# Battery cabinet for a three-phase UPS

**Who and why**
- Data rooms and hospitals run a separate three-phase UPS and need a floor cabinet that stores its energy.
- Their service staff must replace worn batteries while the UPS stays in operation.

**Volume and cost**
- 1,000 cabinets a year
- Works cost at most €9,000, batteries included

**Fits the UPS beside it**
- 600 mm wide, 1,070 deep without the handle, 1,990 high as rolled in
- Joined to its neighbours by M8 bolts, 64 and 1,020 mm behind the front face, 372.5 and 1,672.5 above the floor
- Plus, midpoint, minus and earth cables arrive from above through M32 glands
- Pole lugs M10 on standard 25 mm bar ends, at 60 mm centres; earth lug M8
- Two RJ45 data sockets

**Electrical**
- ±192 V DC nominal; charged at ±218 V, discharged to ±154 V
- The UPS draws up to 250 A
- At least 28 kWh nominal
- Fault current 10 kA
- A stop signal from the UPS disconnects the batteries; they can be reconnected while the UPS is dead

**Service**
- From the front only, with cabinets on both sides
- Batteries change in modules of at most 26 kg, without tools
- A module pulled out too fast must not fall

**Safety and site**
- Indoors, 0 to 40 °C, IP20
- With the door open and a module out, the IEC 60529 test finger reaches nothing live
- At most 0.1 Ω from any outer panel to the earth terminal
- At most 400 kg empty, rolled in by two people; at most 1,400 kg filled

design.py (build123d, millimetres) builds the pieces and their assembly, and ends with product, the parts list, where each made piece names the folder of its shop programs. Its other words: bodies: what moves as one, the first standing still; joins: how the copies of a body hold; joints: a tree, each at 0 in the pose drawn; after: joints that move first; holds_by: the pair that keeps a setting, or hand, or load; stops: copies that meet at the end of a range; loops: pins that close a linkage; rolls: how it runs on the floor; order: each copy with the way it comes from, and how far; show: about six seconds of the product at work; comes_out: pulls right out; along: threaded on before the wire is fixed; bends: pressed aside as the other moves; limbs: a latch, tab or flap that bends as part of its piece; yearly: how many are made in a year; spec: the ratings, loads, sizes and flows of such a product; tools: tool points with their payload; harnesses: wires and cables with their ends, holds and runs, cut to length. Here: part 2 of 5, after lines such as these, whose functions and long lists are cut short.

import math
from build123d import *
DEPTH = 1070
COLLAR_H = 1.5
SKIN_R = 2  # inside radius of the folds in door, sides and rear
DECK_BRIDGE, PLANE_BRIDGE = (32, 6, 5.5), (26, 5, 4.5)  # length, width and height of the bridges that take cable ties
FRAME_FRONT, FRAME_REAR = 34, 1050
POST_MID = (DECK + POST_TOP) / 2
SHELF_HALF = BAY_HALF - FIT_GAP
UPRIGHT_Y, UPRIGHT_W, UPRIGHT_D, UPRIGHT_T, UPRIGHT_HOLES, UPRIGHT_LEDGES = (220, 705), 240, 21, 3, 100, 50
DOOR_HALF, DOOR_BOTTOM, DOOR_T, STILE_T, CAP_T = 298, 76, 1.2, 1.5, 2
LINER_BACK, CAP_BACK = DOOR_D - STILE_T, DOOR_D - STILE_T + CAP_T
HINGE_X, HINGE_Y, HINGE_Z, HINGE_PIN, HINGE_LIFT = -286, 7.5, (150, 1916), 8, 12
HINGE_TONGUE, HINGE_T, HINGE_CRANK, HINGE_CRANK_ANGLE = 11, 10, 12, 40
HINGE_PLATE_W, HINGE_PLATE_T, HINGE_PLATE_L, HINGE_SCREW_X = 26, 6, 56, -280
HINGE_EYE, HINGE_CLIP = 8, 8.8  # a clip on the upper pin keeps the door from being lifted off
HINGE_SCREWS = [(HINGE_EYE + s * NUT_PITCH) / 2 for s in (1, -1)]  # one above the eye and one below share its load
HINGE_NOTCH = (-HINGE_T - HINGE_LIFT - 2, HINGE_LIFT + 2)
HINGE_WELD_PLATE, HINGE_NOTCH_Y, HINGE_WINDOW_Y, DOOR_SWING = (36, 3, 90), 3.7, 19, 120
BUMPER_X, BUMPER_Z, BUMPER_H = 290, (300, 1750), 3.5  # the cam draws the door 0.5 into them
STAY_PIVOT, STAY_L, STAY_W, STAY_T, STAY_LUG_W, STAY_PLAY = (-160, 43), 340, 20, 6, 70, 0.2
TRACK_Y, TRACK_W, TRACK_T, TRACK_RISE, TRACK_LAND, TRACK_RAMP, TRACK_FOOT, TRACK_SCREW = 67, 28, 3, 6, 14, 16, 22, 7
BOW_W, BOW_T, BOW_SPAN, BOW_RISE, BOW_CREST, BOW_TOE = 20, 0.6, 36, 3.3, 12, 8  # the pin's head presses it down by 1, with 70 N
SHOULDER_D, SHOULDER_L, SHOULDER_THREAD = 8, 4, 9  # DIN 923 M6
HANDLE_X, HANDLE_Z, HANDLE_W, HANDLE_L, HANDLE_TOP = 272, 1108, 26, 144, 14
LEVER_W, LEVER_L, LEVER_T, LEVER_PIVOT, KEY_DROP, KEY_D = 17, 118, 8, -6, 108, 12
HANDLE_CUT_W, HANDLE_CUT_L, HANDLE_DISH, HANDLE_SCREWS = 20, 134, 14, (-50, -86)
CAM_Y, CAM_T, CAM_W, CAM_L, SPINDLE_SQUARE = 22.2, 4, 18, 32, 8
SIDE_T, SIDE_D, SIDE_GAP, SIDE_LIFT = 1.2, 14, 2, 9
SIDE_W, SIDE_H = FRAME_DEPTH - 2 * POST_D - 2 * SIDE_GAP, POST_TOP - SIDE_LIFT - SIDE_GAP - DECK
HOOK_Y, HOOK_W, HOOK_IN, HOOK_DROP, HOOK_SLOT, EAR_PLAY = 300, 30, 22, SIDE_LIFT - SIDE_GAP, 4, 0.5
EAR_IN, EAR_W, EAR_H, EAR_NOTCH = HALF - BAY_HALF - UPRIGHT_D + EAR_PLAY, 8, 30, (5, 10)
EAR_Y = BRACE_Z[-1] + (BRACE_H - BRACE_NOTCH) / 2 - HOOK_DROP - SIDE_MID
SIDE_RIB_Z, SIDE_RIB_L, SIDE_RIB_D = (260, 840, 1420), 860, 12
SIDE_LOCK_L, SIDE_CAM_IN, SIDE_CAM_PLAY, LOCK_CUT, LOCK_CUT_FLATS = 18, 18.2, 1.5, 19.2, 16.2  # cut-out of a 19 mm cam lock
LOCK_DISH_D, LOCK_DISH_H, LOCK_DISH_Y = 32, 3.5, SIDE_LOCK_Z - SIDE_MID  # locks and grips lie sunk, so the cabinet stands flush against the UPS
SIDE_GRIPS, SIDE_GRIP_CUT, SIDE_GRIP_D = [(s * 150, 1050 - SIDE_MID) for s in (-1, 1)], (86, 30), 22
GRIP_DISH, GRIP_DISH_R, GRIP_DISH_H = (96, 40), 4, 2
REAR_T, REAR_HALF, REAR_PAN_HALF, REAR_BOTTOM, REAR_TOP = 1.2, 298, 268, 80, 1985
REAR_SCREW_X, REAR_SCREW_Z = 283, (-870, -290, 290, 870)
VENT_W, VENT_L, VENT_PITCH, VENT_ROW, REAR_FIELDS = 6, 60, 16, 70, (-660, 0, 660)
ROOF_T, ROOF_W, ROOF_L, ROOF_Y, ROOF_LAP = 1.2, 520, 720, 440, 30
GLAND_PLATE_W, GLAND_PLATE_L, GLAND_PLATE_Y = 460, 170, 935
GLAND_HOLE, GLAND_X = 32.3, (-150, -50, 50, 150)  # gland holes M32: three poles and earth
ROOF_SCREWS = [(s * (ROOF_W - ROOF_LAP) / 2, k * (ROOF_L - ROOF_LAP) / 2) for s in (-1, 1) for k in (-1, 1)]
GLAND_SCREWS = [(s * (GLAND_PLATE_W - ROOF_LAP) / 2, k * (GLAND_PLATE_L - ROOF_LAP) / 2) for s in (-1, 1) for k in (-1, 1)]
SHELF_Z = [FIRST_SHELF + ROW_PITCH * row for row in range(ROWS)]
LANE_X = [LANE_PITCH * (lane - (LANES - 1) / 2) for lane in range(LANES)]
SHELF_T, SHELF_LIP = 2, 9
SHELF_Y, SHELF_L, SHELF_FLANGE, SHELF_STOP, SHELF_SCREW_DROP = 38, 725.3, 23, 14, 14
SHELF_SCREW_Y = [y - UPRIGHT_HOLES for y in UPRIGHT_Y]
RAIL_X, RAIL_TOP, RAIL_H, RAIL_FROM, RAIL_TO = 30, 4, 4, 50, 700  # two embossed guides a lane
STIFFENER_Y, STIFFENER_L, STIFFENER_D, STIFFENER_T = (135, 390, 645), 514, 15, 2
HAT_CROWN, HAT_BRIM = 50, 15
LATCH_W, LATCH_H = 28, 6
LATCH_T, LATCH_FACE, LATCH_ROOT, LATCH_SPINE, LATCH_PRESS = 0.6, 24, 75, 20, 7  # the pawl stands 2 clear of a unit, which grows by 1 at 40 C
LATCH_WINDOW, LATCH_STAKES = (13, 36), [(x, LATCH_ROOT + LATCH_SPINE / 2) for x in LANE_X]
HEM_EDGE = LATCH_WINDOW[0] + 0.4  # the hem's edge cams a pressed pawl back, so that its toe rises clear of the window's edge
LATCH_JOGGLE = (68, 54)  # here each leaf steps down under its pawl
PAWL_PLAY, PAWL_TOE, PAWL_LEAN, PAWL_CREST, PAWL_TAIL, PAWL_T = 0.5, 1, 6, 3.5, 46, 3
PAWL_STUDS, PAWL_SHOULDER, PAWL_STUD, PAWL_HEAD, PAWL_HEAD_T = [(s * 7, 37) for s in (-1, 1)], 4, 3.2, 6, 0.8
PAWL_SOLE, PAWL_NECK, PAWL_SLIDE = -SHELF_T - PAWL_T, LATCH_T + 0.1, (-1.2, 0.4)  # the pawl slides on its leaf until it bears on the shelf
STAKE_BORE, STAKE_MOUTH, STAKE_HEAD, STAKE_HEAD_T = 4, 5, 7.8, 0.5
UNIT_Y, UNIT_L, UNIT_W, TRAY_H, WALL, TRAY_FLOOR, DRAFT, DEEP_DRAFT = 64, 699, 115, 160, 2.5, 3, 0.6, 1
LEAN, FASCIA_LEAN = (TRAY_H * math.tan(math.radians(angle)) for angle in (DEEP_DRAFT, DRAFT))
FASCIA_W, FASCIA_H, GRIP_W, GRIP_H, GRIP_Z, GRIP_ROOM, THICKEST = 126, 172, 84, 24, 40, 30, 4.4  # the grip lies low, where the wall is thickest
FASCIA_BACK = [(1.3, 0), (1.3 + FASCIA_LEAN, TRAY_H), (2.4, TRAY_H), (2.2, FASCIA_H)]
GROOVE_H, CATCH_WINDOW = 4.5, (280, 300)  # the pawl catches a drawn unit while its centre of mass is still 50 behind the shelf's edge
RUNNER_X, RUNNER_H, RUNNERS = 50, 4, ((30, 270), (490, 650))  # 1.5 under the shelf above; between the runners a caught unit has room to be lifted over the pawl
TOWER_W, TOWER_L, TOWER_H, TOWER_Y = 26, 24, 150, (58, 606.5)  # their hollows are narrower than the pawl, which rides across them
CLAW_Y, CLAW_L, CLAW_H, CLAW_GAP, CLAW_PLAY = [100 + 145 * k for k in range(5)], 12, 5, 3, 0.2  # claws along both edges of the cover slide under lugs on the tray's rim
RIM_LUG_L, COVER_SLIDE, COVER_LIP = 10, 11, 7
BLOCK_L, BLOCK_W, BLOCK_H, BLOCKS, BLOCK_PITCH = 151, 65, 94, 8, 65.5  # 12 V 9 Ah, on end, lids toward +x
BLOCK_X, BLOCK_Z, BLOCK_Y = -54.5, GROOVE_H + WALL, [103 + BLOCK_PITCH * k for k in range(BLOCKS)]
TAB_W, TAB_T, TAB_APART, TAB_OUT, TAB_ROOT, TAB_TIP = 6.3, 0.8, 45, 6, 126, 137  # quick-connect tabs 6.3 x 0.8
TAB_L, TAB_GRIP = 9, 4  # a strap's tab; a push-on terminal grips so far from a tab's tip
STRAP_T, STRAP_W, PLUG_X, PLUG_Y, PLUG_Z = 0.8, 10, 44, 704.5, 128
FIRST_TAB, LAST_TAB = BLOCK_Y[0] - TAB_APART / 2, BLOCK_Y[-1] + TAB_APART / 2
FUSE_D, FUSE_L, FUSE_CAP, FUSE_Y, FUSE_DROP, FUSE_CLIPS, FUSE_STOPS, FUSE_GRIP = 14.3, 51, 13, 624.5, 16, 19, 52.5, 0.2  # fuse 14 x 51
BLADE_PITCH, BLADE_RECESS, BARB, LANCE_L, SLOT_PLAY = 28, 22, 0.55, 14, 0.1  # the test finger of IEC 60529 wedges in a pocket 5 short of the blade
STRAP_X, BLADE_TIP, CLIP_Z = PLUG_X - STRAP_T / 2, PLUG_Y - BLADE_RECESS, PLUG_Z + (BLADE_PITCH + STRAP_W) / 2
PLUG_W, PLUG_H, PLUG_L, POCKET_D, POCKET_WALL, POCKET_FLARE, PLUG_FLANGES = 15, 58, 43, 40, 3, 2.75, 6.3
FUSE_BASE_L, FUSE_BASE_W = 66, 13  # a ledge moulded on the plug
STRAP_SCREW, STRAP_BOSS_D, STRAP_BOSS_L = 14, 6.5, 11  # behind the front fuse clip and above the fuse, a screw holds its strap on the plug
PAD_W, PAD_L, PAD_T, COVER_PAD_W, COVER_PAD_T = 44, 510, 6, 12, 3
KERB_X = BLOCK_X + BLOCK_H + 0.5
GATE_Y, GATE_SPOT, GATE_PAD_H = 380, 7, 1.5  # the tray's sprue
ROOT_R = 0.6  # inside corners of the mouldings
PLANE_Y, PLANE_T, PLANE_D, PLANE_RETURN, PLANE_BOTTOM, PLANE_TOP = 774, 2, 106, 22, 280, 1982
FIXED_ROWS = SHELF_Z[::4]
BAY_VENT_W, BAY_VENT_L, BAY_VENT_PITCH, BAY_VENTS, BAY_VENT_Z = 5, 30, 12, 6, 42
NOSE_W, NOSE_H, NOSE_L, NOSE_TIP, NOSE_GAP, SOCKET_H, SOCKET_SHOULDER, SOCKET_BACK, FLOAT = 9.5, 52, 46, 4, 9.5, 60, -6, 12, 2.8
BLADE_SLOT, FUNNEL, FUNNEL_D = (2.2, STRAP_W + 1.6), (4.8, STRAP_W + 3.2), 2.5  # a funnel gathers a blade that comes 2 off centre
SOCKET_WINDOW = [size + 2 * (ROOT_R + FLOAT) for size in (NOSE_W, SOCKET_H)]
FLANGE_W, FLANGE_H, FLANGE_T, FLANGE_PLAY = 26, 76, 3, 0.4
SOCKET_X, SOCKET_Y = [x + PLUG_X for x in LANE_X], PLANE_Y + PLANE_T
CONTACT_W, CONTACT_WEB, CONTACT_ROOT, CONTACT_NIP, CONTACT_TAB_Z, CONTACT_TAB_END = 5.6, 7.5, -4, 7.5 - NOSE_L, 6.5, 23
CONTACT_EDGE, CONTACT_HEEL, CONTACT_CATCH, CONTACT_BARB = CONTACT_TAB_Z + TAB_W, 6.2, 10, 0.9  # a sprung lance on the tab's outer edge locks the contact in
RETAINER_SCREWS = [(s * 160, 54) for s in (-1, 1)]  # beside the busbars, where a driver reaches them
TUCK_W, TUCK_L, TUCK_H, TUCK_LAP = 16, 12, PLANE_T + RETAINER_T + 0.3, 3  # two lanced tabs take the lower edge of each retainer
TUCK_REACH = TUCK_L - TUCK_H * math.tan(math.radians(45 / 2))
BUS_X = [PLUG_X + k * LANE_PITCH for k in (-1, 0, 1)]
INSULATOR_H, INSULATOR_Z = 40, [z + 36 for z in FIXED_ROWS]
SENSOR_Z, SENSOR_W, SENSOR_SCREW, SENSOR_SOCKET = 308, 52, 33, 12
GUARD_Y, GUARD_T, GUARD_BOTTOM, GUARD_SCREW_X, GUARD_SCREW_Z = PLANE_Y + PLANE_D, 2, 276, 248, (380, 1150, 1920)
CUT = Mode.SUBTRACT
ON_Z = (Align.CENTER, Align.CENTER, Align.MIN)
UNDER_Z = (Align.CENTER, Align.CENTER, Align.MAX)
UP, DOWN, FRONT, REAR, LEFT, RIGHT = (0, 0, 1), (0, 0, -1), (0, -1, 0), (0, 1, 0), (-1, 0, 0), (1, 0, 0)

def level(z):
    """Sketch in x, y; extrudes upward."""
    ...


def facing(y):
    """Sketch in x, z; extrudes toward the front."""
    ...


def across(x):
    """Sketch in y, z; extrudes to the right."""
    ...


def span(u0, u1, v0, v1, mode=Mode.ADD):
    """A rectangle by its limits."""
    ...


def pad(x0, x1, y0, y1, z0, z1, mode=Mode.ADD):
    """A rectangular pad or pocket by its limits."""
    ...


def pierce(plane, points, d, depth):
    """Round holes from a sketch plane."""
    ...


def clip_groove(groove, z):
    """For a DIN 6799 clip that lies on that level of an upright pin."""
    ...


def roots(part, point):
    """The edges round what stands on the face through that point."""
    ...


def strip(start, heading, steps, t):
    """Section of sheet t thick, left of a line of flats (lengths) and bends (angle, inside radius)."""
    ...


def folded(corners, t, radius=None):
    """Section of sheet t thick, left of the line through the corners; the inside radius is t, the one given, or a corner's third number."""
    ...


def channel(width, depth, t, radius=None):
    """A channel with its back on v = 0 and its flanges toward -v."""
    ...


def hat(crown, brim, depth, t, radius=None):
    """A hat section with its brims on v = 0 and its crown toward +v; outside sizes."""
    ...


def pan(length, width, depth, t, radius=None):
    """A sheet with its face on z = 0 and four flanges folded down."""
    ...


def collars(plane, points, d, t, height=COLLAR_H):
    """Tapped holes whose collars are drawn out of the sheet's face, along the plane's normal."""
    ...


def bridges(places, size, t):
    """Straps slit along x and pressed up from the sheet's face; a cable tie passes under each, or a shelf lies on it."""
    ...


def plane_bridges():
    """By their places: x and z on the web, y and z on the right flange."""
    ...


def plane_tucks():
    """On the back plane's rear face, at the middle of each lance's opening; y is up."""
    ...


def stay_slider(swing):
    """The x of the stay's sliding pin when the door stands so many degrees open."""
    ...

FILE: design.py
def track_ends(beyond=0):
    """The x of the slot's two centres, or so far beyond them. The shut door's pin stays clear of the far end."""
    return stay_slider(DOOR_SWING) + STAY_PLAY - beyond, stay_slider(0) + SHOULDER_D / 2 + beyond


def track_screws():
    return track_ends(TRACK_LAND + TRACK_RAMP + TRACK_FOOT - TRACK_SCREW)


def make_stay_track():
    """A slotted bridge on the deck; the pin's head runs under it, and its left foot clamps the catch"""
    top, foot, end = track_ends(TRACK_LAND), track_ends(TRACK_LAND + TRACK_RAMP), track_ends(TRACK_LAND + TRACK_RAMP + TRACK_FOOT)
    with BuildPart() as track:
        section = folded([(end[0], BOW_T), (foot[0], BOW_T), (top[0], TRACK_RISE), (top[1], TRACK_RISE), (foot[1], 0), (end[1], 0)], TRACK_T)
        extrude(Plane.XZ * section, TRACK_W / 2, both=True)
        with BuildSketch(level(TRACK_RISE)):
            SlotCenterPoint((sum(top) / 2, 0), (track_ends()[1], 0), SHOULDER_D + 2 * STAY_PLAY)
        extrude(amount=TRACK_T, mode=CUT)
        pierce(Plane.XY, [(x, 0) for x in track_screws()], 5.5, TRACK_T + BOW_T)
    return track.part


def make_stay_catch():
    """A bow under the track, its toe free on the deck. It brakes the pin's head, and holds it at the slot's end"""
    tail, crest = track_ends(TRACK_LAND + TRACK_RAMP + TRACK_FOOT)[0], track_ends()[0] + BOW_CREST
    with BuildPart() as catch:
        section = folded([(tail, 0), (crest - BOW_SPAN / 2, 0), (crest, BOW_RISE), (crest + BOW_SPAN / 2, 0), (crest + BOW_SPAN / 2 + BOW_TOE, 0)], BOW_T, 4 * BOW_T)
        extrude(Plane.XZ * section, BOW_W / 2, both=True)
        pierce(Plane.XY, [(track_screws()[0], 0)], 5.5, BOW_T)
    return catch.part


def make_stay_link():
    with BuildPart() as link:
        with BuildSketch():
            SlotCenterPoint((STAY_L / 2, 0), (STAY_L, 0), STAY_W)
        extrude(amount=STAY_T)
        pierce(Plane.XY, [(0, 0), (STAY_L, 0)], 6, STAY_T)  # tapped M6
    return link.part


def make_stay_lug():
    """Welded along the flange of the door's bottom cap"""
    root = CAP_BACK - STAY_PIVOT[1]
    with BuildPart() as lug:
        with BuildSketch() as plan:
            span(-STAY_LUG_W / 2, STAY_LUG_W / 2, root, -root)
            chamfer(plan.vertices().group_by(Axis.Y)[-1], 18)
            Circle(SHOULDER_D / 2 + STAY_PLAY, mode=CUT)
        extrude(amount=TRACK_T)
    return lug.part


def make_stay_pin():
    """Its shoulder bears on z = 0, the thread above."""
    with BuildPart() as pin:
        Cylinder(6 / 2, SHOULDER_THREAD, align=ON_Z)
        Cylinder(SHOULDER_D / 2, SHOULDER_L, align=UNDER_Z)
        with Locations((0, 0, -SHOULDER_L)):
            Cylinder(13 / 2, 3.1, align=UNDER_Z)
        with Locations((0, 0, -SHOULDER_L - 3.1)):
            Box(13, 1.6, 1.5, align=ON_Z, mode=CUT)
    return pin.part


def make_hinge_pin_leaf():
    """The tongue is cranked inward; the open door's corner lies in the crook."""
    post_face, screw = FRAME_FRONT - HINGE_Y, HINGE_SCREW_X - HINGE_X
    knee = Vector(HINGE_CRANK, HINGE_CRANK * math.tan(math.radians(HINGE_CRANK_ANGLE)))
    with BuildPart() as leaf:
        with BuildSketch():
            SlotCenterPoint(knee / 2, knee, HINGE_TONGUE)
            span(knee.X - HINGE_TONGUE / 2, knee.X + HINGE_TONGUE / 2, knee.Y, post_face)
        extrude(amount=-HINGE_T)
        with Locations((screw, post_face - HINGE_PLATE_T / 2, HINGE_EYE / 2)):
            Box(HINGE_PLATE_W, HINGE_PLATE_T, HINGE_PLATE_L)
        Cylinder(HINGE_PIN / 2, HINGE_LIFT, align=ON_Z)
        chamfer(leaf.edges(Select.LAST).group_by(Axis.Z)[-1], 1)
        clip_groove(5, HINGE_CLIP)
        pierce(facing(post_face), [(screw, z) for z in HINGE_SCREWS], 5.5, HINGE_PLATE_T)
    return leaf.part


def make_hinge_eye_leaf():
    """Its plate bridges the stile's notch, and spreads the stay's pull over the thin face."""
    face, edge = STILE_T - HINGE_Y, STILE_T + SKIN_R - DOOR_HALF - HINGE_X
    with BuildPart() as leaf:
        with Locations((edge, face, HINGE_EYE / 2)):
            Box(*HINGE_WELD_PLATE, align=(Align.MIN, Align.MIN, Align.CENTER))
        pad(edge, -edge, face, 0, *HINGE_NOTCH, CUT)  # room for tongue and clip
        with BuildSketch() as eye:
            Polygon((edge, face), (-3 * edge, face), (-3 * edge, face / 2), (-edge / 2, -edge), (edge, -edge), align=None)
            fillet(eye.vertices().group_by(Axis.Y)[-1], 6)
            Circle(HINGE_PIN / 2 + 0.15, mode=CUT)
        extrude(amount=HINGE_EYE)
    return leaf.part


def make_handle_housing():
    with BuildPart() as housing:
        with BuildSketch(Plane.XZ):
            with Locations((0, HANDLE_TOP - HANDLE_L / 2)):
                RectangleRounded(HANDLE_W, HANDLE_L, 4)
        extrude(amount=4)
        fillet(housing.edges().group_by(Axis.Y)[0], 1.5)
        with BuildSketch(Plane.XZ):  # the dish, through the stile
            with Locations((0, HANDLE_TOP - HANDLE_L / 2)):
                Rectangle(HANDLE_CUT_W - 0.4, HANDLE_CUT_L - 0.4)
        extrude(amount=-HANDLE_DISH)
        with BuildSketch(Plane.XZ):  # the spindle's bearing
            Circle(9)
        extrude(amount=0.2 - CAM_Y)
        with BuildSketch(facing(-1.9)):  # the lever's bed
            Circle(10.5)
            span(-LEVER_W / 2 - 0.3, LEVER_W / 2 + 0.3, -LEVER_L - 3, 0)
        extrude(amount=3, mode=CUT)
        pierce(facing(-2), [(0, 0)], 12.2, -CAM_Y - 2)
        pierce(facing(-2), [(0, 0)], 16.2, -5)
        pierce(facing(-2), [(0, -KEY_DROP)], 12, -12)
        pierce(facing(5.8), [(0, -KEY_DROP)], 18, -4.2)  # the lock's bolt turns behind this ledge
        pad(-9, 9, -2, 10, -KEY_DROP - 4.5, -KEY_DROP + 4.5, CUT)
        pierce(facing(HANDLE_DISH), [(0, z) for z in HANDLE_SCREWS], 4, 10)
    return housing.part


def make_handle_clamp():
    """The saddle that draws the housing against the stile."""
    with BuildPart() as clamp:
        pad(-HANDLE_W / 2, HANDLE_W / 2, STILE_T, HANDLE_DISH + 2, HANDLE_SCREWS[1] - 15, HANDLE_SCREWS[0] + 15)
        pad(-HANDLE_CUT_W / 2, HANDLE_CUT_W / 2, 0, HANDLE_DISH, -HANDLE_L, 0, CUT)
        pierce(facing(HANDLE_DISH), [(0, z) for z in HANDLE_SCREWS], 4.5, -2)
    return clamp.part


def make_handle_spindle():
    with BuildPart() as spindle:
        for d, y0, y1 in ((16, -1, 3), (12, 3, CAM_Y)):
            with BuildSketch(facing(y1)):
                Circle(d / 2)
            extrude(amount=y1 - y0)
        with BuildSketch(facing(CAM_Y)):
            Rectangle(SPINDLE_SQUARE, SPINDLE_SQUARE)
        extrude(amount=0.2 - CAM_T)
        with BuildSketch(Plane.YZ):  # the eye and pin that the lever swings on
            with Locations((LEVER_PIVOT, 0)):
                Circle(3.5)
            span(LEVER_PIVOT, 0, -3.5, 3.5)
        extrude(amount=3.5, both=True)
        with Locations((0, LEVER_PIVOT, 0)):
            Cylinder(2, LEVER_W, rotation=(0, 90, 0))
        pierce(facing(CAM_Y + CAM_T), [(0, 0)], 5, 12)
    return spindle.part


def make_handle_lever():
    with BuildPart() as lever:
        with BuildSketch(Plane.YZ):
            with Locations((LEVER_PIVOT, 0)):
                Circle(LEVER_T / 2)
                span(-LEVER_T / 2, LEVER_T / 2, -LEVER_L, 0)
        extrude(amount=LEVER_W / 2, both=True)
        fillet(lever.edges().filter_by(Axis.Y).group_by(Axis.Z)[0], 5)
        pad(-3.6, 3.6, -12, 0, -7, 5, CUT)
        pierce(across(-LEVER_W / 2), [(LEVER_PIVOT, 0)], 4.1, LEVER_W)
        pierce(Plane.XZ, [(0, -KEY_DROP)], 8.1, 12)
        pierce(facing(LEVER_PIVOT), [(0, -KEY_DROP)], KEY_D + 0.1, LEVER_T)
    return lever.part


def make_handle_lock():
    with BuildPart() as plug:
        for d, y0, y1 in ((KEY_D, -10.5, LEVER_PIVOT), (8, LEVER_PIVOT, 8), (10, -1.9, -1)):
            with BuildSketch(facing(y1)):
                Circle(d / 2)
            extrude(amount=y1 - y0)
        pad(-2.5, 2.5, 6, 8, -8.3, 0)  # bolt
        pad(-0.8, 0.8, -11, -7, -3.5, 3.5, CUT)  # keyway
    return plug.part


def make_bumper():
    with BuildPart() as bumper:
        Cone(4.2, 5, BUMPER_H, align=UNDER_Z)
    return bumper.part


# ---------------------------------------------------------------- sides, rear and roof

def make_side_panel():
    """Its outer face is z = 0, and y is up."""
    foot = -SIDE_H / 2
    with BuildPart() as panel:
        pan(SIDE_W, SIDE_H, SIDE_D, SIDE_T, SKIN_R)
        for x in (-HOOK_Y, HOOK_Y):
            extrude(across(x) * folded([(foot, -SIDE_D), (foot, -HOOK_IN), (foot - HOOK_DROP, -HOOK_IN)], SIDE_T, SKIN_R), HOOK_W / 2, both=True)
        with BuildSketch(across(-SIDE_W / 2), across(SIDE_W / 2 - SIDE_T)):  # an ear on each upright flange
            span(EAR_Y, EAR_Y + EAR_H, -EAR_IN - EAR_W, -SIDE_D)
        extrude(amount=SIDE_T)
        pad(-SIDE_W / 2, SIDE_W / 2, EAR_Y - EAR_NOTCH[0], EAR_Y + EAR_NOTCH[1], -EAR_IN, EAR_NOTCH[0] - EAR_IN, CUT)  # its notch drops over the brace's web
        for z, mode in ((-SIDE_T, Mode.ADD), (0, CUT)):  # embossed dishes for the lock and the grips
            with Locations((0, LOCK_DISH_Y, z)):
                Cone(LOCK_DISH_D / 2, LOCK_DISH_D / 2 + LOCK_DISH_H, LOCK_DISH_H, align=UNDER_Z, mode=mode)
            with BuildSketch(level(z)):
                with Locations(*SIDE_GRIPS):
                    RectangleRounded(*(size + 2 * GRIP_DISH_H for size in GRIP_DISH), GRIP_DISH_R + GRIP_DISH_H)
            extrude(amount=-GRIP_DISH_H, taper=45, mode=mode)
        with BuildSketch(level(-GRIP_DISH_H)):
            with Locations(*SIDE_GRIPS):
                Rectangle(*SIDE_GRIP_CUT)
        extrude(amount=-SIDE_T, mode=CUT)
        with BuildSketch(Plane((0, LOCK_DISH_Y, -LOCK_DISH_H))):
            Circle(LOCK_CUT / 2)
            Rectangle(LOCK_CUT_FLATS, LOCK_DISH_D, mode=Mode.INTERSECT)
        extrude(amount=-SIDE_T, mode=CUT)
    return panel.part


def make_side_grip():
    """A closed pocket that snaps into a sheet whose face is z = 0."""
    length, width = (size - 0.1 for size in SIDE_GRIP_CUT)
    catch = -SIDE_T - 0.1
    with BuildPart() as grip:
        with BuildSketch():
            RectangleRounded(length + 8, width + 8, GRIP_DISH_R)
        extrude(amount=1.5)
        Box(length, width, SIDE_GRIP_D, align=UNDER_Z)
        with BuildSketch(Plane.YZ):
            Polygon((-width / 2 - 0.5, catch), (-width / 2, catch - 6), (width / 2, catch - 6), (width / 2 + 0.5, catch), align=None)
        extrude(amount=10, both=True)
        with BuildSketch(level(1.5)):
            RectangleRounded(length - 4, width - 4, 3)
        extrude(amount=-SIDE_GRIP_D, mode=CUT)
    return grip.part


def make_side_stiffener():
    with BuildPart() as rib:
        extrude(Plane.YZ * hat(HAT_CROWN, HAT_BRIM, SIDE_RIB_D, SIDE_T), SIDE_RIB_L / 2, both=True)
    return rib.part


def make_side_lock_barrel():
    with BuildPart() as barrel:
        Cylinder(19 / 2, SIDE_LOCK_L, align=UNDER_Z)
        Box(19, 16, SIDE_LOCK_L, align=UNDER_Z, mode=Mode.INTERSECT)
        Cylinder(23 / 2, 2.5, align=ON_Z)
        chamfer(barrel.edges().group_by(Axis.Z)[-1], 1)
        Hole(13.1 / 2)
    return barrel.part


def make_side_lock_plug():
    with BuildPart() as plug:
        with Locations((0, 0, 2.5)):
            Cylinder(13 / 2, 2.5 + SIDE_CAM_IN, align=UNDER_Z)
            Box(2.3, 7.8, 7, align=UNDER_Z, mode=CUT)  # keyway
        with BuildSketch(level(-SIDE_CAM_IN)):
            Rectangle(SPINDLE_SQUARE, SPINDLE_SQUARE)
        extrude(amount=0.2 - CAM_T)
        pierce(level(-SIDE_CAM_IN - CAM_T), [(0, 0)], 5, 11)
    return plug.part


def make_rear_panel():
    """A shallow pan whose brims lie on the rear posts (y = 0)."""
    depth, half, middle = DEPTH - FRAME_REAR, (REAR_TOP - REAR_BOTTOM) / 2, (REAR_TOP + REAR_BOTTOM) / 2
    with BuildPart() as panel:
        extrude(hat(2 * REAR_PAN_HALF, REAR_HALF - REAR_PAN_HALF, depth, REAR_T, SKIN_R), half - REAR_T - SKIN_R, both=True)
        extrude(Plane.YZ * folded([(3, -half), (depth, -half), (depth, half), (3, half)], REAR_T, SKIN_R), REAR_PAN_HALF - REAR_T - SKIN_R, both=True)
        pierce(Plane.XZ, [(s * REAR_SCREW_X, POST_MID + z - middle) for s in (-1, 1) for z in REAR_SCREW_Z], 6.5, -REAR_T)
        with Locations(*[Plane((0, depth, z), RIGHT, FRONT) for z in REAR_FIELDS]):
            with GridLocations(VENT_PITCH, VENT_ROW, 29, 5):
                Box(VENT_W, VENT_L, 4 * REAR_T, mode=CUT)
    return panel.part


def make_roof():
    with BuildPart() as roof:
        with BuildSketch():
            RectangleRounded(ROOF_W, ROOF_L, 5)
        extrude(amount=ROOF_T)
        pierce(Plane.XY, ROOF_SCREWS, 6, ROOF_T)
        with GridLocations(VENT_PITCH, ROOF_L - 3 * VENT_ROW, 25, 2):  # charging gas leaves at the highest point
            Box(VENT_W, VENT_L, 4 * ROOF_T, mode=CUT)
    return roof.part


def make_gland_plate():
    with BuildPart() as plate:
        with BuildSketch():
            RectangleRounded(GLAND_PLATE_W, GLAND_PLATE_L, 5)
        extrude(amount=ROOF_T)
        pierce(Plane.XY, GLAND_SCREWS, 6, ROOF_T)
        pierce(Plane.XY, [(x, 0) for x in GLAND_X], GLAND_HOLE, ROOF_T)
    return plate.part


def make_blanking_plug():
    r = GLAND_HOLE / 2 - 0.05
    with BuildPart() as plug:
        with BuildSketch(Plane.XZ):
            Polygon((0, 0), (r - 1.2, 0), (r - 1.2, -8), (r - 0.4, -8), (r + 0.5, -ROOF_T - 0.1), (r, -ROOF_T - 0.1), (r, 0), (r + 2.5, 0), (r + 2, 1.5), (0, 1.5), align=None)
        revolve(axis=Axis.Z)
    return plug.part


# ---------------------------------------------------------------- shelves

def shelf_as_folded():
    """The units' end stop, the deck, and an open hem that bears a half-drawn unit."""
    nose, relief = SHELF_LIP / 2, 2 * SHELF_T
    with BuildPart() as shelf:
        section = strip((SHELF_L, SHELF_STOP), -90, [SHELF_STOP - SHELF_T, (-90, SHELF_T), SHELF_L - SHELF_T - nose, (180, nose - SHELF_T), HEM_EDGE - nose], SHELF_T)
        extrude(Plane.YZ * section, SHELF_HALF - 2 * SHELF_T - relief, both=True)
        extrude(facing(SHELF_L - SHELF_T - relief) * channel(2 * SHELF_HALF, SHELF_FLANGE, SHELF_T), SHELF_L - SHELF_T - nose - 2 * relief)
        for z, mode in ((0, Mode.ADD), (-SHELF_T, CUT)):  # embossed lane guides
            with BuildSketch(level(z)):
                with Locations(*[(x + s * RAIL_X, (RAIL_FROM + RAIL_TO) / 2) for x in LANE_X for s in (-1, 1)]):
                    RectangleRounded(RAIL_TOP + 2 * RAIL_H, RAIL_TO - RAIL_FROM + 2 * RAIL_H, RAIL_H + 1)
            extrude(amount=RAIL_H, taper=45, mode=mode)
        with BuildSketch():
            with Locations(*[(x, 0) for x in LANE_X]):
                span(-LATCH_W / 2 - 1, LATCH_W / 2 + 1, *LATCH_WINDOW)
        extrude(amount=-SHELF_T, mode=CUT)
        collars(level(-SHELF_T), LATCH_STAKES, STAKE_BORE, SHELF_T, -COLLAR_H)
        pierce(across(-SHELF_HALF), [(y - SHELF_Y, -SHELF_SCREW_DROP) for y in SHELF_SCREW_Y], 7, 2 * SHELF_HALF)
    return shelf.part


def make_shelf():
    """A collar at the root of each latch leaf is rolled over the spring."""
    with BuildPart() as shelf:
        add(shelf_as_folded())
        pierce(level(-SHELF_T - LATCH_T), LATCH_STAKES, STAKE_HEAD, -COLLAR_H)
        with BuildSketch(level(-SHELF_T - LATCH_T)):
            with Locations(*LATCH_STAKES):
                Circle(STAKE_HEAD / 2)
                Circle(STAKE_MOUTH / 2, mode=CUT)
        extrude(amount=-STAKE_HEAD_T)
    return shelf.part


def make_shelf_stiffener():
    with BuildPart() as rib:
        extrude(Plane.YZ * hat(HAT_CROWN, HAT_BRIM, STIFFENER_D, STIFFENER_T), STIFFENER_L / 2, both=True)
    return rib.part


def make_latch_spring():
    """Four leaves on one spine under a shelf. Each lifts a pawl with 4 N, as it is bent further than it sits; its slots pass no pull to it."""
    leaf = folded([(LATCH_ROOT, -SHELF_T), (LATCH_JOGGLE[0], -SHELF_T), (LATCH_JOGGLE[1], PAWL_SOLE), (LATCH_FACE + 1, PAWL_SOLE)], LATCH_T, 4 * LATCH_T)
    with BuildPart() as spring:
        with BuildSketch(level(-SHELF_T)):
            span(LANE_X[0] - LATCH_W / 2, LANE_X[-1] + LATCH_W / 2, LATCH_ROOT, LATCH_ROOT + LATCH_SPINE)
        extrude(amount=-LATCH_T)
        for x in LANE_X:
            extrude(across(x) * leaf, LATCH_W / 2, both=True)
        pierce(level(-SHELF_T), LATCH_STAKES, STAKE_BORE + SHELF_T + 0.4, -LATCH_T)
        with BuildSketch(level(PAWL_SOLE)):
            with Locations(*[(lane + x, y + sum(PAWL_SLIDE) / 2) for lane in LANE_X for x, y in PAWL_STUDS]):
                SlotOverall(PAWL_SHOULDER + PAWL_SLIDE[1] - PAWL_SLIDE[0], PAWL_SHOULDER + 0.2, rotation=90)
        extrude(amount=-LATCH_T, mode=CUT)
    return spring.part


def pawl_as_cast():
    """Holds a unit home, and catches it again half way out. It stands in the shelf's window as a key between the tray's floor and the window's front edge;
    its front leans over that edge and its tail bears under the shelf, so a pull draws it up, never down."""
    back, sole, toe = -SHELF_T, PAWL_SOLE, LATCH_WINDOW[0] + PAWL_PLAY
    heel = toe + (PAWL_TOE - sole) * math.tan(math.radians(PAWL_LEAN))
    with BuildPart() as pawl:
        for end, height in ((LATCH_FACE, LATCH_H - back), (PAWL_TAIL, -PAWL_T)):
            with BuildSketch(level(back)):
                span(-LATCH_W / 2, LATCH_W / 2, toe - 1, end)
            extrude(amount=height, taper=1)
        with BuildSketch(Plane.YZ):  # the leaning front, and the ramp that an entering unit rides over
            Polygon((0, sole), (heel, sole), (toe, PAWL_TOE), (LATCH_FACE - PAWL_CREST, LATCH_H), (0, LATCH_H), align=None)
        extrude(amount=LATCH_W, both=True, mode=CUT)
        fillet([pawl.edges().sort_by_distance((0, LATCH_FACE, z))[0] for z in (back, LATCH_H)], ROOT_R)
        with BuildSketch(level(sole)):  # cored from below
            with Locations((0, (heel + LATCH_FACE) / 2)):
                with GridLocations(12, 0, 2, 1):
                    RectangleRounded(10, 5, 1.5)
        extrude(amount=PAWL_TOE - sole, taper=3, mode=CUT)
        fillet(pawl.edges(Select.LAST).group_by(Axis.Z)[-1], ROOT_R)
        with Locations(*[(x, y, sole) for x, y in PAWL_STUDS]):
            Cylinder(PAWL_SHOULDER / 2, PAWL_NECK, align=UNDER_Z)
            Cylinder(PAWL_STUD / 2, PAWL_NECK + PAWL_HEAD_T * (PAWL_HEAD / PAWL_STUD) ** 2, align=UNDER_Z)
    return pawl.part


def make_latch_pawl():
    """Its two studs are headed down onto their shoulders, which leaves it captive in the leaf's slots, and free to slide."""
    with BuildPart() as pawl:
        add(pawl_as_cast())
        pierce(level(PAWL_SOLE - PAWL_NECK), PAWL_STUDS, PAWL_HEAD, -LATCH_H)
        with Locations(*[(x, y, PAWL_SOLE - PAWL_NECK) for x, y in PAWL_STUDS]):
            Cylinder(PAWL_HEAD / 2, PAWL_HEAD_T, align=UNDER_Z)
    return pawl.part


# ---------------------------------------------------------------- battery unit

def plug_notch():
    """In the tray's rear wall; the plug drops into it. Its sides lean 3 degrees, as steel shuts on steel there."""
    sill, height = PLUG_W / 2 + SLOT_PLAY, PLUG_H + 4
    mouth = sill + height * math.tan(math.radians(3))
    with BuildSketch(facing(UNIT_L)) as notch:
        with Locations((PLUG_X, PLUG_Z - PLUG_H / 2)):
            Polygon((-sill, 0), (sill, 0), (mouth, height), (-mouth, height), align=None)
    return notch.sketch


def make_unit_tray():
    inner, ridge = UNIT_W / 2 - WALL, RAIL_TOP / 2
    with BuildPart() as tray:
        with BuildSketch():
            span(-UNIT_W / 2, UNIT_W / 2, 0, UNIT_L)
        extrude(amount=TRAY_H, taper=-DEEP_DRAFT)
        chamfer(tray.edges().group_by(Axis.Z)[0].sort_by(Axis.Y)[-1], 2)  # rides over the pawl
        split(bisect_by=Plane.XZ, keep=Keep.BOTTOM)  # a slide forms the upright front
        with BuildSketch(Plane.YZ):  # the fascia closes the lane
            Polygon((0, 0), *FASCIA_BACK, (0, FASCIA_H), align=None)
        extrude(amount=FASCIA_W / 2, both=True)
        for front, rear, rear_draft in ((THICKEST, GRIP_ROOM, DRAFT), (GRIP_ROOM + THICKEST, UNIT_L - WALL, DEEP_DRAFT)):
            with BuildPart(mode=CUT) as room:  # the grip's room, walled off from the cells' room
                pad(-inner, inner, front, rear, TRAY_FLOOR, TRAY_H)
                for way, angle in ((FRONT, DRAFT), (REAR, rear_draft), (LEFT, DEEP_DRAFT), (RIGHT, DEEP_DRAFT)):
                    draft(room.faces().sort_by(Axis((0, 0, 0), way))[-1], level(TRAY_FLOOR), -angle)
                fillet(room.edges().filter_by_position(Axis.Z, 0, TRAY_H - 1), 1)
        for half, height, y0, y1, mode in ((ridge + 1, BLOCK_Z, 9.5, UNIT_L - WALL + 0.5, Mode.ADD), (ridge, GROOVE_H, 12, UNIT_L + 1, CUT)):
            with BuildSketch(facing(y1)):  # grooves for the lane guides; the blocks stand on their backs
                with GridLocations(2 * RAIL_X, 0, 2, 1):
                    Trapezoid(2 * (half + height), height, 45, align=(Align.CENTER, Align.MIN))
            extrude(amount=y1 - y0, mode=mode)
        fillet(tray.edges(Select.LAST).filter_by(Axis.Y).group_by(Axis.Z)[-1], 2 * ROOT_R)
        with BuildSketch(level(TRAY_FLOOR)):  # a kerb along the blocks' lids
            span(KERB_X, KERB_X + 2, FIRST_TAB, LAST_TAB)
        extrude(amount=10, taper=1)
        fillet(roots(tray, (RUNNER_X, UNIT_L / 2, TRAY_FLOOR)), ROOT_R)
        for less, mode in ((0, Mode.ADD), (WALL, CUT)):  # hollow towers: end stops of the blocks, and posts for the cover
            with BuildSketch():
                with Locations(*[(0, y) for y in TOWER_Y]):
                    RectangleRounded(TOWER_W - 2 * less, TOWER_L - 2 * less, 6 - less)
            extrude(amount=TOWER_H - less, taper=DEEP_DRAFT, mode=mode)
            fillet(tray.edges(Select.LAST).group_by(Axis.Z)[-1], ROOT_R + WALL - less)
        fillet(roots(tray, (0, UNIT_L / 2, TRAY_FLOOR)), 2 * ROOT_R)
        with BuildSketch(level(TOWER_H)):
            with Locations(*[(0, y) for y in TOWER_Y]):
                Circle(4.2)
        extrude(amount=TRAY_H - TOWER_H, taper=1)
        fillet([edge for y in TOWER_Y for edge in roots(tray, (TOWER_W / 4, y, TOWER_H))], ROOT_R)
        with BuildSketch(level(TRAY_H)):  # pilot holes for the cover's screws
            with Locations(*[(0, y) for y in TOWER_Y]):
                Circle(2.8 / 2)
        extrude(amount=TOWER_H - WALL - TRAY_H, taper=DRAFT, mode=CUT)
        with BuildSketch(Plane.XZ):
            with Locations((0, GRIP_Z)):
                SlotOverall(GRIP_W, GRIP_H)
        extrude(amount=-THICKEST, taper=2, mode=CUT)
        extrude(plug_notch(), 3 * WALL, both=True, mode=CUT)
        rim, under = UNIT_W / 2 + LEAN, CLAW_PLAY - CLAW_GAP
        with BuildSketch(across(rim - 1), across(-rim - WALL)):  # lugs for the cover's claws, each with a lead-in
            with Locations(*[(y, TRAY_H) for y in CLAW_Y]):
                Polygon((-RIM_LUG_L, 0), (-RIM_LUG_L, under), (-3, under), (0, under + 1), (0, 0), align=None)
        extrude(amount=WALL + 1)
        with BuildSketch() as window:
            span(-LATCH_W / 2 - 3, LATCH_W / 2 + 3, *CATCH_WINDOW)
            fillet(window.vertices(), 1.5)
        extrude(amount=TRAY_FLOOR, mode=CUT)
        with Locations((0, GATE_Y, TRAY_FLOOR)):
            Cone(GATE_SPOT, GATE_SPOT / 4, GATE_PAD_H, align=ON_Z)
        with Locations((0, GATE_Y, 0)):  # a drill's point takes the sprue's scar out of the sliding face
            Cone(GATE_SPOT / 2, 0, GATE_SPOT / 2 / math.tan(math.radians(118 / 2)), align=ON_Z, mode=CUT)
    return tray.part


def make_unit_cover():
    """It is laid on and slid forward, so that its claws grip the tray's rim all along; two screws then lock it."""
    half = UNIT_W / 2 + LEAN
    claws = [(s * (half + CLAW_PLAY + WALL / 2), y) for s in (-1, 1) for y in CLAW_Y]
    with BuildPart() as cover:
        with BuildSketch():
            span(-half, half, WALL + 0.1, UNIT_L + LEAN)
            for y in CLAW_Y:
                span(-half - CLAW_PLAY - WALL, half + CLAW_PLAY + WALL, y + 1, y + CLAW_L)
        extrude(amount=WALL, taper=2)
        for top, start, height, angle in ((0, 1, CLAW_GAP, 0), (-CLAW_GAP, -RIM_LUG_L, CLAW_H, 1)):
            with BuildSketch(level(top)):
                with Locations(*claws):
                    span(-WALL / 2, WALL / 2, start, CLAW_L)
            extrude(amount=-height, taper=angle)
        with BuildSketch():  # lips inside the tray's walls, and a kerb along the blocks' lids
            with GridLocations(2 * (half - WALL - ROOT_R - 0.75), 0, 2, 1):
                span(-0.75, 0.75, GRIP_ROOM + 8, UNIT_L - COVER_SLIDE - 6)
            span(KERB_X, KERB_X + 1.5, BLOCK_Y[0], BLOCK_Y[-1])
        extrude(amount=-COVER_LIP, taper=1)
        with BuildSketch(level(WALL)):  # runners under the shelf above: a drawn-out unit can't tip
            with GridLocations(2 * RUNNER_X, 0, 2, 1):
                for ends in RUNNERS:
                    span(-1, 1, *ends)
        extrude(amount=RUNNER_H, taper=1)
        chamfer(cover.edges().filter_by(Axis.X).group_by(Axis.Z)[-1], RUNNER_H - 1)
        fillet([edge for z in (0, WALL) for edge in roots(cover, (0, UNIT_L / 2, z))], ROOT_R)
        with BuildSketch():  # vents for the cells' valves
            with Locations((-15, (TOWER_Y[1] + UNIT_L) / 2)):
                with GridLocations(0, 9, 1, 6):
                    SlotOverall(50, 3)
        extrude(amount=WALL, mode=CUT)
        pierce(Plane.XY, [(0, y) for y in TOWER_Y], 4, WALL)
    return cover.part


def make_foam_pad():
    """Soft polyurethane, adhesive on both faces: it sticks the blocks to the tray's floor, and their weight squeezes it by a third."""
    with BuildPart() as foam:
        with BuildSketch():
            with Locations((0, sum(BLOCK_Y) / BLOCKS)):
                RectangleRounded(PAD_W, PAD_L, 4)
            span(-LATCH_W / 2 - 1.5, LATCH_W / 2 + 1.5, *CATCH_WINDOW, CUT)  # room for the pawl
            with Locations((0, GATE_Y)):
                Circle(GATE_SPOT + 1, mode=CUT)
        extrude(amount=PAD_T)
    return foam.part


def make_cover_pad():
    """Soft polyurethane, stuck under the cover, which squeezes it by a third onto the blocks."""
    with BuildPart() as foam:
        with BuildSketch():
            with Locations((BLOCK_X + BLOCK_H / 2, sum(BLOCK_Y) / BLOCKS)):
                RectangleRounded(COVER_PAD_W, PAD_L, 4)
        extrude(amount=COVER_PAD_T)
    return foam.part


def make_battery_block():
    """Stands on one end; its base is x = 0."""
    top = BLOCK_H + TAB_OUT
    with BuildPart() as block:
        pad(0, BLOCK_H, -BLOCK_W / 2, BLOCK_W / 2, 0, BLOCK_L)
        with BuildSketch(facing(-TAB_APART / 2), facing(TAB_APART / 2)):
            span(BLOCK_H, top, TAB_ROOT, TAB_ROOT + TAB_T)
            span(top - TAB_T, top, TAB_ROOT, TAB_TIP)
        extrude(amount=TAB_W / 2, both=True)
    return block.part


def fuse_clip():
    """A curl under a strap that springs round a cap of the 14 x 51 fuse; its lip leads the cap in."""
    return strip((0, 0), -90, [FUSE_DROP, (-197, FUSE_D / 2 - FUSE_GRIP), 1, (47, 1), 2], STRAP_T)


def fuse_holder(y, end):
    """A fuse clip about y, with a flag bent across that end (-1 or 1) of the fuse as its stop."""
    extrude(facing(y) * fuse_clip(), STRAP_W / 2, both=True)
    stop, top = y + end * (FUSE_STOPS / 2 - FUSE_CLIPS), -STRAP_W - 1.2
    extrude(level(top) * folded([(-3, stop), (0, stop), (0, y + end * STRAP_W / 2)][::end], STRAP_T), -4)
    pad(-11, -3, stop, stop + end * STRAP_T, -FUSE_DROP - 3, top)


def blade(start, top, heel=0):
    """In y, z of a piece that stands at start along the unit: the plug's blade, with shoulders behind the plug's floor and a sprung lance before it."""
    tip, back, floor = BLADE_TIP - start, PLUG_Y - PLUG_L - start, PLUG_Y - POCKET_D - start
    shoulder, point = [(heel, 0), (back - 4, 0), (back - 3, 1), (back, 1), (back, 0)], [(tip - 1.5, 0), (tip, -1.5)]
    lance = [(floor - 1, 0), (floor - 1, -STRAP_T - 1), (floor + LANCE_L, -STRAP_T - 1), (floor + LANCE_L, -STRAP_T), (floor, -STRAP_T), (floor, BARB), (floor + 2, 0)]
    Polygon(*[(y, top - STRAP_W - out) for y, out in shoulder + point], *[(y, top + out) for y, out in reversed(shoulder + lance + point)], align=None)

def push_on_tab(at, heading):
    """A quick-connect tab 6.3 x 0.8 in a strap's sketch."""
    half = TAB_W / 2
    with Locations(Location(at, heading)):
        Polygon((0, -half), (TAB_L - 1, -half), (TAB_L, 1 - half), (TAB_L, half - 1), (TAB_L - 1, half), (0, half), align=None)


def make_minus_strap():
    """The plug's lower blade, with a tab for the lead from the last block; the plug's back is y = 0."""
    with BuildPart() as strap:
        with BuildSketch(Plane.YZ):
            blade(PLUG_Y - PLUG_L, STRAP_W / 2, -STRAP_W)
            push_on_tab((-STRAP_W, 0), 180)
        extrude(amount=STRAP_T)
    return strap.part


def make_fuse_strap():
    """The front fuse clip, screwed to the plug, with a tab for the lead from the first block."""
    with BuildPart() as strap:
        fuse_holder(0, -1)
        with BuildSketch(Plane.YZ):
            span(0, STRAP_SCREW + STRAP_W / 2, -STRAP_W, 0)
            span(STRAP_SCREW - STRAP_W / 2, STRAP_SCREW + STRAP_W / 2, 0, STRAP_W)
            push_on_tab((0, 0), 90)
        extrude(amount=STRAP_T)
        pierce(Plane.YZ, [(STRAP_SCREW, STRAP_W / 2)], 3.2, STRAP_T)
    return strap.part


def make_plus_blade():
    """From the fuse to the plug's upper blade."""
    with BuildPart() as strap:
        fuse_holder(0, 1)
        with BuildSketch(Plane.YZ):
            blade(FUSE_Y + FUSE_CLIPS, 0)
        extrude(amount=STRAP_T)
    return strap.part


def make_unit_fuse():
    with BuildPart() as fuse:
        Cylinder(FUSE_D / 2 - 0.4, FUSE_L)
        with Locations(*[(0, 0, s * (FUSE_L - FUSE_CAP) / 2) for s in (-1, 1)]):
            Cylinder(FUSE_D / 2, FUSE_CAP)
    return fuse.part


def strap_seat():
    """On the plug, under the fuse strap's screw; z points into the boss."""
    return Plane(((STRAP_T + SLOT_PLAY) / 2, FUSE_Y - FUSE_CLIPS + STRAP_SCREW - PLUG_Y, BLADE_PITCH / 2 + STRAP_W), REAR, RIGHT)


def make_unit_plug():
    """Shrouds each blade deep in a pocket of its own, too narrow for a finger; their mouth is y = 0.
    Behind it a base bears both fuse clips while the fuse is pressed in, and walls them off from the minus strap."""
    back, top = (STRAP_T + SLOT_PLAY) / 2, CLIP_Z - PLUG_Z
    ledge = top - FUSE_DROP - FUSE_D / 2 - STRAP_T + FUSE_GRIP
    with BuildPart() as plug:
        with BuildSketch(Plane.YZ):
            span(-PLUG_L, -1, -PLUG_H / 2, PLUG_H / 2)
        extrude(amount=PLUG_W / 2, both=True, taper=1)
        with BuildSketch(Plane.YZ):  # a flange on each side of the tray's wall
            for y in (0, -PLUG_FLANGES):
                span(y - WALL, y, PLUG_Z - TRAY_H, TRAY_H - PLUG_Z)
        extrude(amount=PLUG_W / 2 + 4, both=True, taper=1)
        with BuildSketch(Plane.YZ):  # a rib between them centres the plug in the notch's mouth
            span(-PLUG_FLANGES - 1, 1 - WALL, PLUG_H / 2 - 4.5, PLUG_H / 2 - 3)
        extrude(amount=PLUG_W / 2 + 2.8, both=True, taper=1)
        with BuildSketch(across(back)):  # the fuse base: a wall behind the clips, a ledge under them
            span(-PLUG_L - FUSE_BASE_L, 1 - PLUG_L, ledge - WALL, top)
            with Locations((strap_seat().origin.Y, top)):
                Rectangle(STRAP_W, 2 * STRAP_W)
        extrude(amount=WALL, taper=1)
        with BuildSketch(across(back)):
            span(-PLUG_L - FUSE_BASE_L, 1 - PLUG_L, ledge - WALL, ledge)
        extrude(amount=-FUSE_BASE_W, taper=1)
        fillet(plug.edges().sort_by_distance((back, -PLUG_L - FUSE_BASE_L / 2, ledge))[0], 2 * ROOT_R)
        with BuildSketch(strap_seat().offset(WALL)):  # boss and pilot hole for the fuse strap's screw
            Circle(STRAP_BOSS_D / 2)
        extrude(amount=STRAP_BOSS_L - WALL, taper=1)
        fillet(roots(plug, (back + WALL, -PLUG_L - FUSE_BASE_L / 4, ledge)), ROOT_R)
        with BuildSketch(strap_seat()):
            Circle(2.3 / 2)
        extrude(amount=STRAP_BOSS_L - 1.5, taper=DRAFT, mode=CUT)
        with BuildSketch(facing(-POCKET_D)):
            with GridLocations(0, (NOSE_H + SLOT_PLAY + POCKET_WALL) / 2, 1, 2):
                RectangleRounded(NOSE_W + SLOT_PLAY, (NOSE_H + SLOT_PLAY - POCKET_WALL) / 2, ROOT_R)
        extrude(amount=-POCKET_D, taper=-DRAFT, mode=CUT)
        fillet(plug.edges(Select.LAST).group_by(Axis.Y)[0], ROOT_R - 0.1)
        with BuildSketch(Plane.XZ):  # lead-in
            Rectangle(NOSE_W + 2 * POCKET_FLARE, NOSE_H + 2 * POCKET_FLARE)
        extrude(amount=POCKET_FLARE, taper=45, mode=CUT)
        with BuildSketch(facing(-POCKET_D)):  # the blades snap through the floor
            with GridLocations(0, BLADE_PITCH, 1, 2):
                Rectangle(STRAP_T + SLOT_PLAY, STRAP_W + SLOT_PLAY)
        extrude(amount=PLUG_L - POCKET_D, mode=CUT)
    return plug.part


# ---------------------------------------------------------------- back plane and bars

def plane_screws():
    """Of the retainers and the current sensors."""
    return [*[(PLUG_X + u, z + PLUG_Z + v) for u, v in RETAINER_SCREWS for z in SHELF_Z], *[(u + s * SENSOR_SCREW, SENSOR_Z) for u in BUS_X[::2] for s in (-1, 1)]]


def make_back_plane():
    """Its front face is y = 0; z is the height above the floor."""
    x, mitre = SHELF_HALF, PLANE_T / 2 * math.tan(math.radians(45 / 2))
    with BuildPart() as plane:
        section = folded([(PLANE_RETURN - x, PLANE_D), (-x, PLANE_D), (-x, 0), (x, 0), (x, PLANE_D), (x - PLANE_RETURN, PLANE_D)], PLANE_T)
        extrude(level(PLANE_BOTTOM) * section, PLANE_TOP - PLANE_BOTTOM)
        with BuildSketch(Plane.XZ):
            with Locations(*[(tuck.origin.X, tuck.origin.Z) for tuck in plane_tucks()]):
                Rectangle(TUCK_W, TUCK_L)
        extrude(amount=-PLANE_T, mode=CUT)
        with BuildSketch(*[Plane(tuck.origin - (0, 0, TUCK_L / 2), UP, LEFT) for tuck in plane_tucks()]):
            Polygon((-mitre, 0), (-mitre, -PLANE_T), (mitre, -PLANE_T), (TUCK_H + mitre, TUCK_H - PLANE_T), (TUCK_REACH, TUCK_H - PLANE_T), (TUCK_REACH, TUCK_H),
                    (TUCK_H - mitre, TUCK_H), align=None)
        extrude(amount=TUCK_W / 2, both=True)
        bridges(plane_bridges().values(), PLANE_BRIDGE, PLANE_T)
        collars(Plane.XZ, plane_screws(), 4, PLANE_T)  # tapped M4
        pierce(across(-x), [(UPRIGHT_Y[1] + UPRIGHT_HOLES - PLANE_Y, z - SHELF_SCREW_DROP) for z in FIXED_ROWS], 7, 2 * x)
        collars(facing(PLANE_D - PLANE_T), [(s * GUARD_SCREW_X, z) for s in (-1, 1) for z in GUARD_SCREW_Z], 4, PLANE_T)  # tapped M4
        with BuildSketch(Plane.XZ):
            with Locations(*[(u, z + PLUG_Z) for u in SOCKET_X for z in SHELF_Z]):
                Rectangle(*SOCKET_WINDOW)
            with Locations(*[(u, z) for u in BUS_X for z in INSULATOR_Z]):
                Circle(9 / 2)
            with Locations(*[(u, z + BAY_VENT_Z) for u in SOCKET_X[:-1] for z in SHELF_Z]):  # each bay breathes into the cable shaft, between the bars
                with GridLocations(BAY_VENT_PITCH, 0, BAY_VENTS, 1):
                    Rectangle(BAY_VENT_W, BAY_VENT_L)
        extrude(amount=-PLANE_T, mode=CUT)
    return plane.part


def catch_windows():
    """Cored from the receptacle's shoulder; the contacts' barbs lock against their ends. Their inner sides lean 3 degrees, as steel shuts on steel there."""
    x, z, length = (CONTACT_W - STRAP_T) / 2, BLADE_PITCH / 2 + CONTACT_EDGE, CONTACT_CATCH - SOCKET_SHOULDER
    with BuildPart(mode=Mode.PRIVATE) as windows:
        for s in (-1, 1):
            for depth in (0, length):
                shut, lean = (depth * math.tan(math.radians(angle)) for angle in (3, DRAFT))
                with BuildSketch(facing(CONTACT_CATCH - depth)):
                    span(s * (x - 1 - shut), s * (x + 1 + lean), s * (z - shut), s * (z + CONTACT_BARB + 0.5 + lean))
            loft(ruled=True)
    return windows.part


def make_receptacle():
    """Its flange floats on the back plane's rear face (y = 0); its two noses enter a unit's plug, and centre it before they reach the blades."""
    half = (CONTACT_W + SLOT_PLAY) / 2
    seat_from, seat_to = BLADE_PITCH / 2 - CONTACT_HEEL - SLOT_PLAY / 2, BLADE_PITCH / 2 + CONTACT_EDGE + SLOT_PLAY / 2
    with BuildPart() as housing:
        pad(-FLANGE_W / 2, FLANGE_W / 2, 0, FLANGE_T, -FLANGE_H / 2, FLANGE_H / 2)
        for length in (-SOCKET_SHOULDER, -SOCKET_BACK):
            with BuildSketch(Plane.XZ):
                Rectangle(NOSE_W, SOCKET_H)
            extrude(amount=length, taper=DRAFT)
        fillet([edge for y in (0, FLANGE_T) for edge in roots(housing, (FLANGE_W / 2 - 1, y, 0))], ROOT_R)
        with BuildSketch(facing(SOCKET_SHOULDER)):
            Rectangle(NOSE_W - 0.2, NOSE_H - 0.2)
            Rectangle(NOSE_W, NOSE_GAP, mode=CUT)
        extrude(amount=NOSE_L + SOCKET_SHOULDER - NOSE_TIP, taper=DRAFT)
        extrude(housing.faces().group_by(Axis.Y)[0], NOSE_TIP, taper=15)  # lead-in
        with BuildSketch(facing(CONTACT_ROOT)):  # the contacts' seats
            for s in (-1, 1):
                span(-half, half, s * seat_from, s * seat_to)
        extrude(amount=CONTACT_ROOT - SOCKET_BACK, taper=-DRAFT, mode=CUT)
        with BuildSketch(facing(CONTACT_ROOT)):  # room for the jaws
            for s in (-1, 1):
                span(-half, half, s * seat_from, s * (NOSE_H / 2 - WALL))
        extrude(amount=NOSE_L + CONTACT_ROOT - NOSE_TIP, taper=DRAFT, mode=CUT)
        with BuildSketch(facing(SOCKET_BACK)):  # cored between the poles
            Rectangle(CONTACT_W, 2 * (seat_from - WALL))
        extrude(amount=SOCKET_BACK - CONTACT_ROOT, taper=DRAFT, mode=CUT)
        fillet(housing.edges(Select.LAST).filter_by_position(Axis.Y, -NOSE_L, 0), ROOT_R)
        for s in (-1, 1):  # funnels and slots for the blades
            for size, depth in ((FUNNEL, 0), (BLADE_SLOT, FUNNEL_D), (BLADE_SLOT, NOSE_TIP)):
                with BuildSketch(facing(depth - NOSE_L)):
                    with Locations((0, s * BLADE_PITCH / 2)):
                        RectangleRounded(*size, ROOT_R)
            loft(ruled=True, mode=CUT)
        add(catch_windows(), mode=CUT)
    return housing.part


def make_receptacle_contact():
    """Two preloaded jaws that grip a 0.8 blade with 6 N, and a 6.3 x 0.8 tab for the row's wire."""
    half, nip = CONTACT_W / 2, 0.05 + STRAP_T
    tip = CONTACT_NIP - 2.5
    jaw = [(nip + 1.2, tip), (nip, CONTACT_NIP), (half, CONTACT_ROOT), (half, CONTACT_WEB)]
    with BuildPart() as contact:
        extrude(folded([*jaw, *[(-x, y) for x, y in reversed(jaw)]], STRAP_T, 2 * STRAP_T), STRAP_W / 2, both=True)
        with BuildSketch(Plane.YZ):  # the jaws narrow toward their tips
            Polygon((tip - 1, 1 - STRAP_W / 2), (CONTACT_ROOT + 1, -STRAP_W / 2), (CONTACT_WEB, -STRAP_W / 2), (CONTACT_WEB, STRAP_W / 2),
                    (CONTACT_ROOT + 1, STRAP_W / 2), (tip - 1, STRAP_W / 2 - 1), align=None)
        extrude(amount=CONTACT_W, both=True, mode=Mode.INTERSECT)
        with BuildSketch(across(half)):
            span(CONTACT_ROOT + 1, CONTACT_WEB - 3.5, -CONTACT_HEEL, CONTACT_TAB_Z)
            Polygon((CONTACT_ROOT, CONTACT_TAB_Z), (CONTACT_TAB_END - 1, CONTACT_TAB_Z), (CONTACT_TAB_END, CONTACT_TAB_Z + 1), (CONTACT_TAB_END, CONTACT_EDGE - 1),
                    (CONTACT_TAB_END - 1, CONTACT_EDGE), (CONTACT_CATCH, CONTACT_EDGE), (CONTACT_CATCH, CONTACT_EDGE + CONTACT_BARB), (CONTACT_CATCH - 2, CONTACT_EDGE),
                    (CONTACT_ROOT, CONTACT_EDGE), align=None)
            slit = CONTACT_EDGE - STRAP_T
            span(CONTACT_ROOT + 1, CONTACT_CATCH, slit - 1, slit, CUT)
            span(CONTACT_CATCH, CONTACT_CATCH + 1, slit - 1, CONTACT_EDGE, CUT)
        extrude(amount=-STRAP_T)
    return contact.part
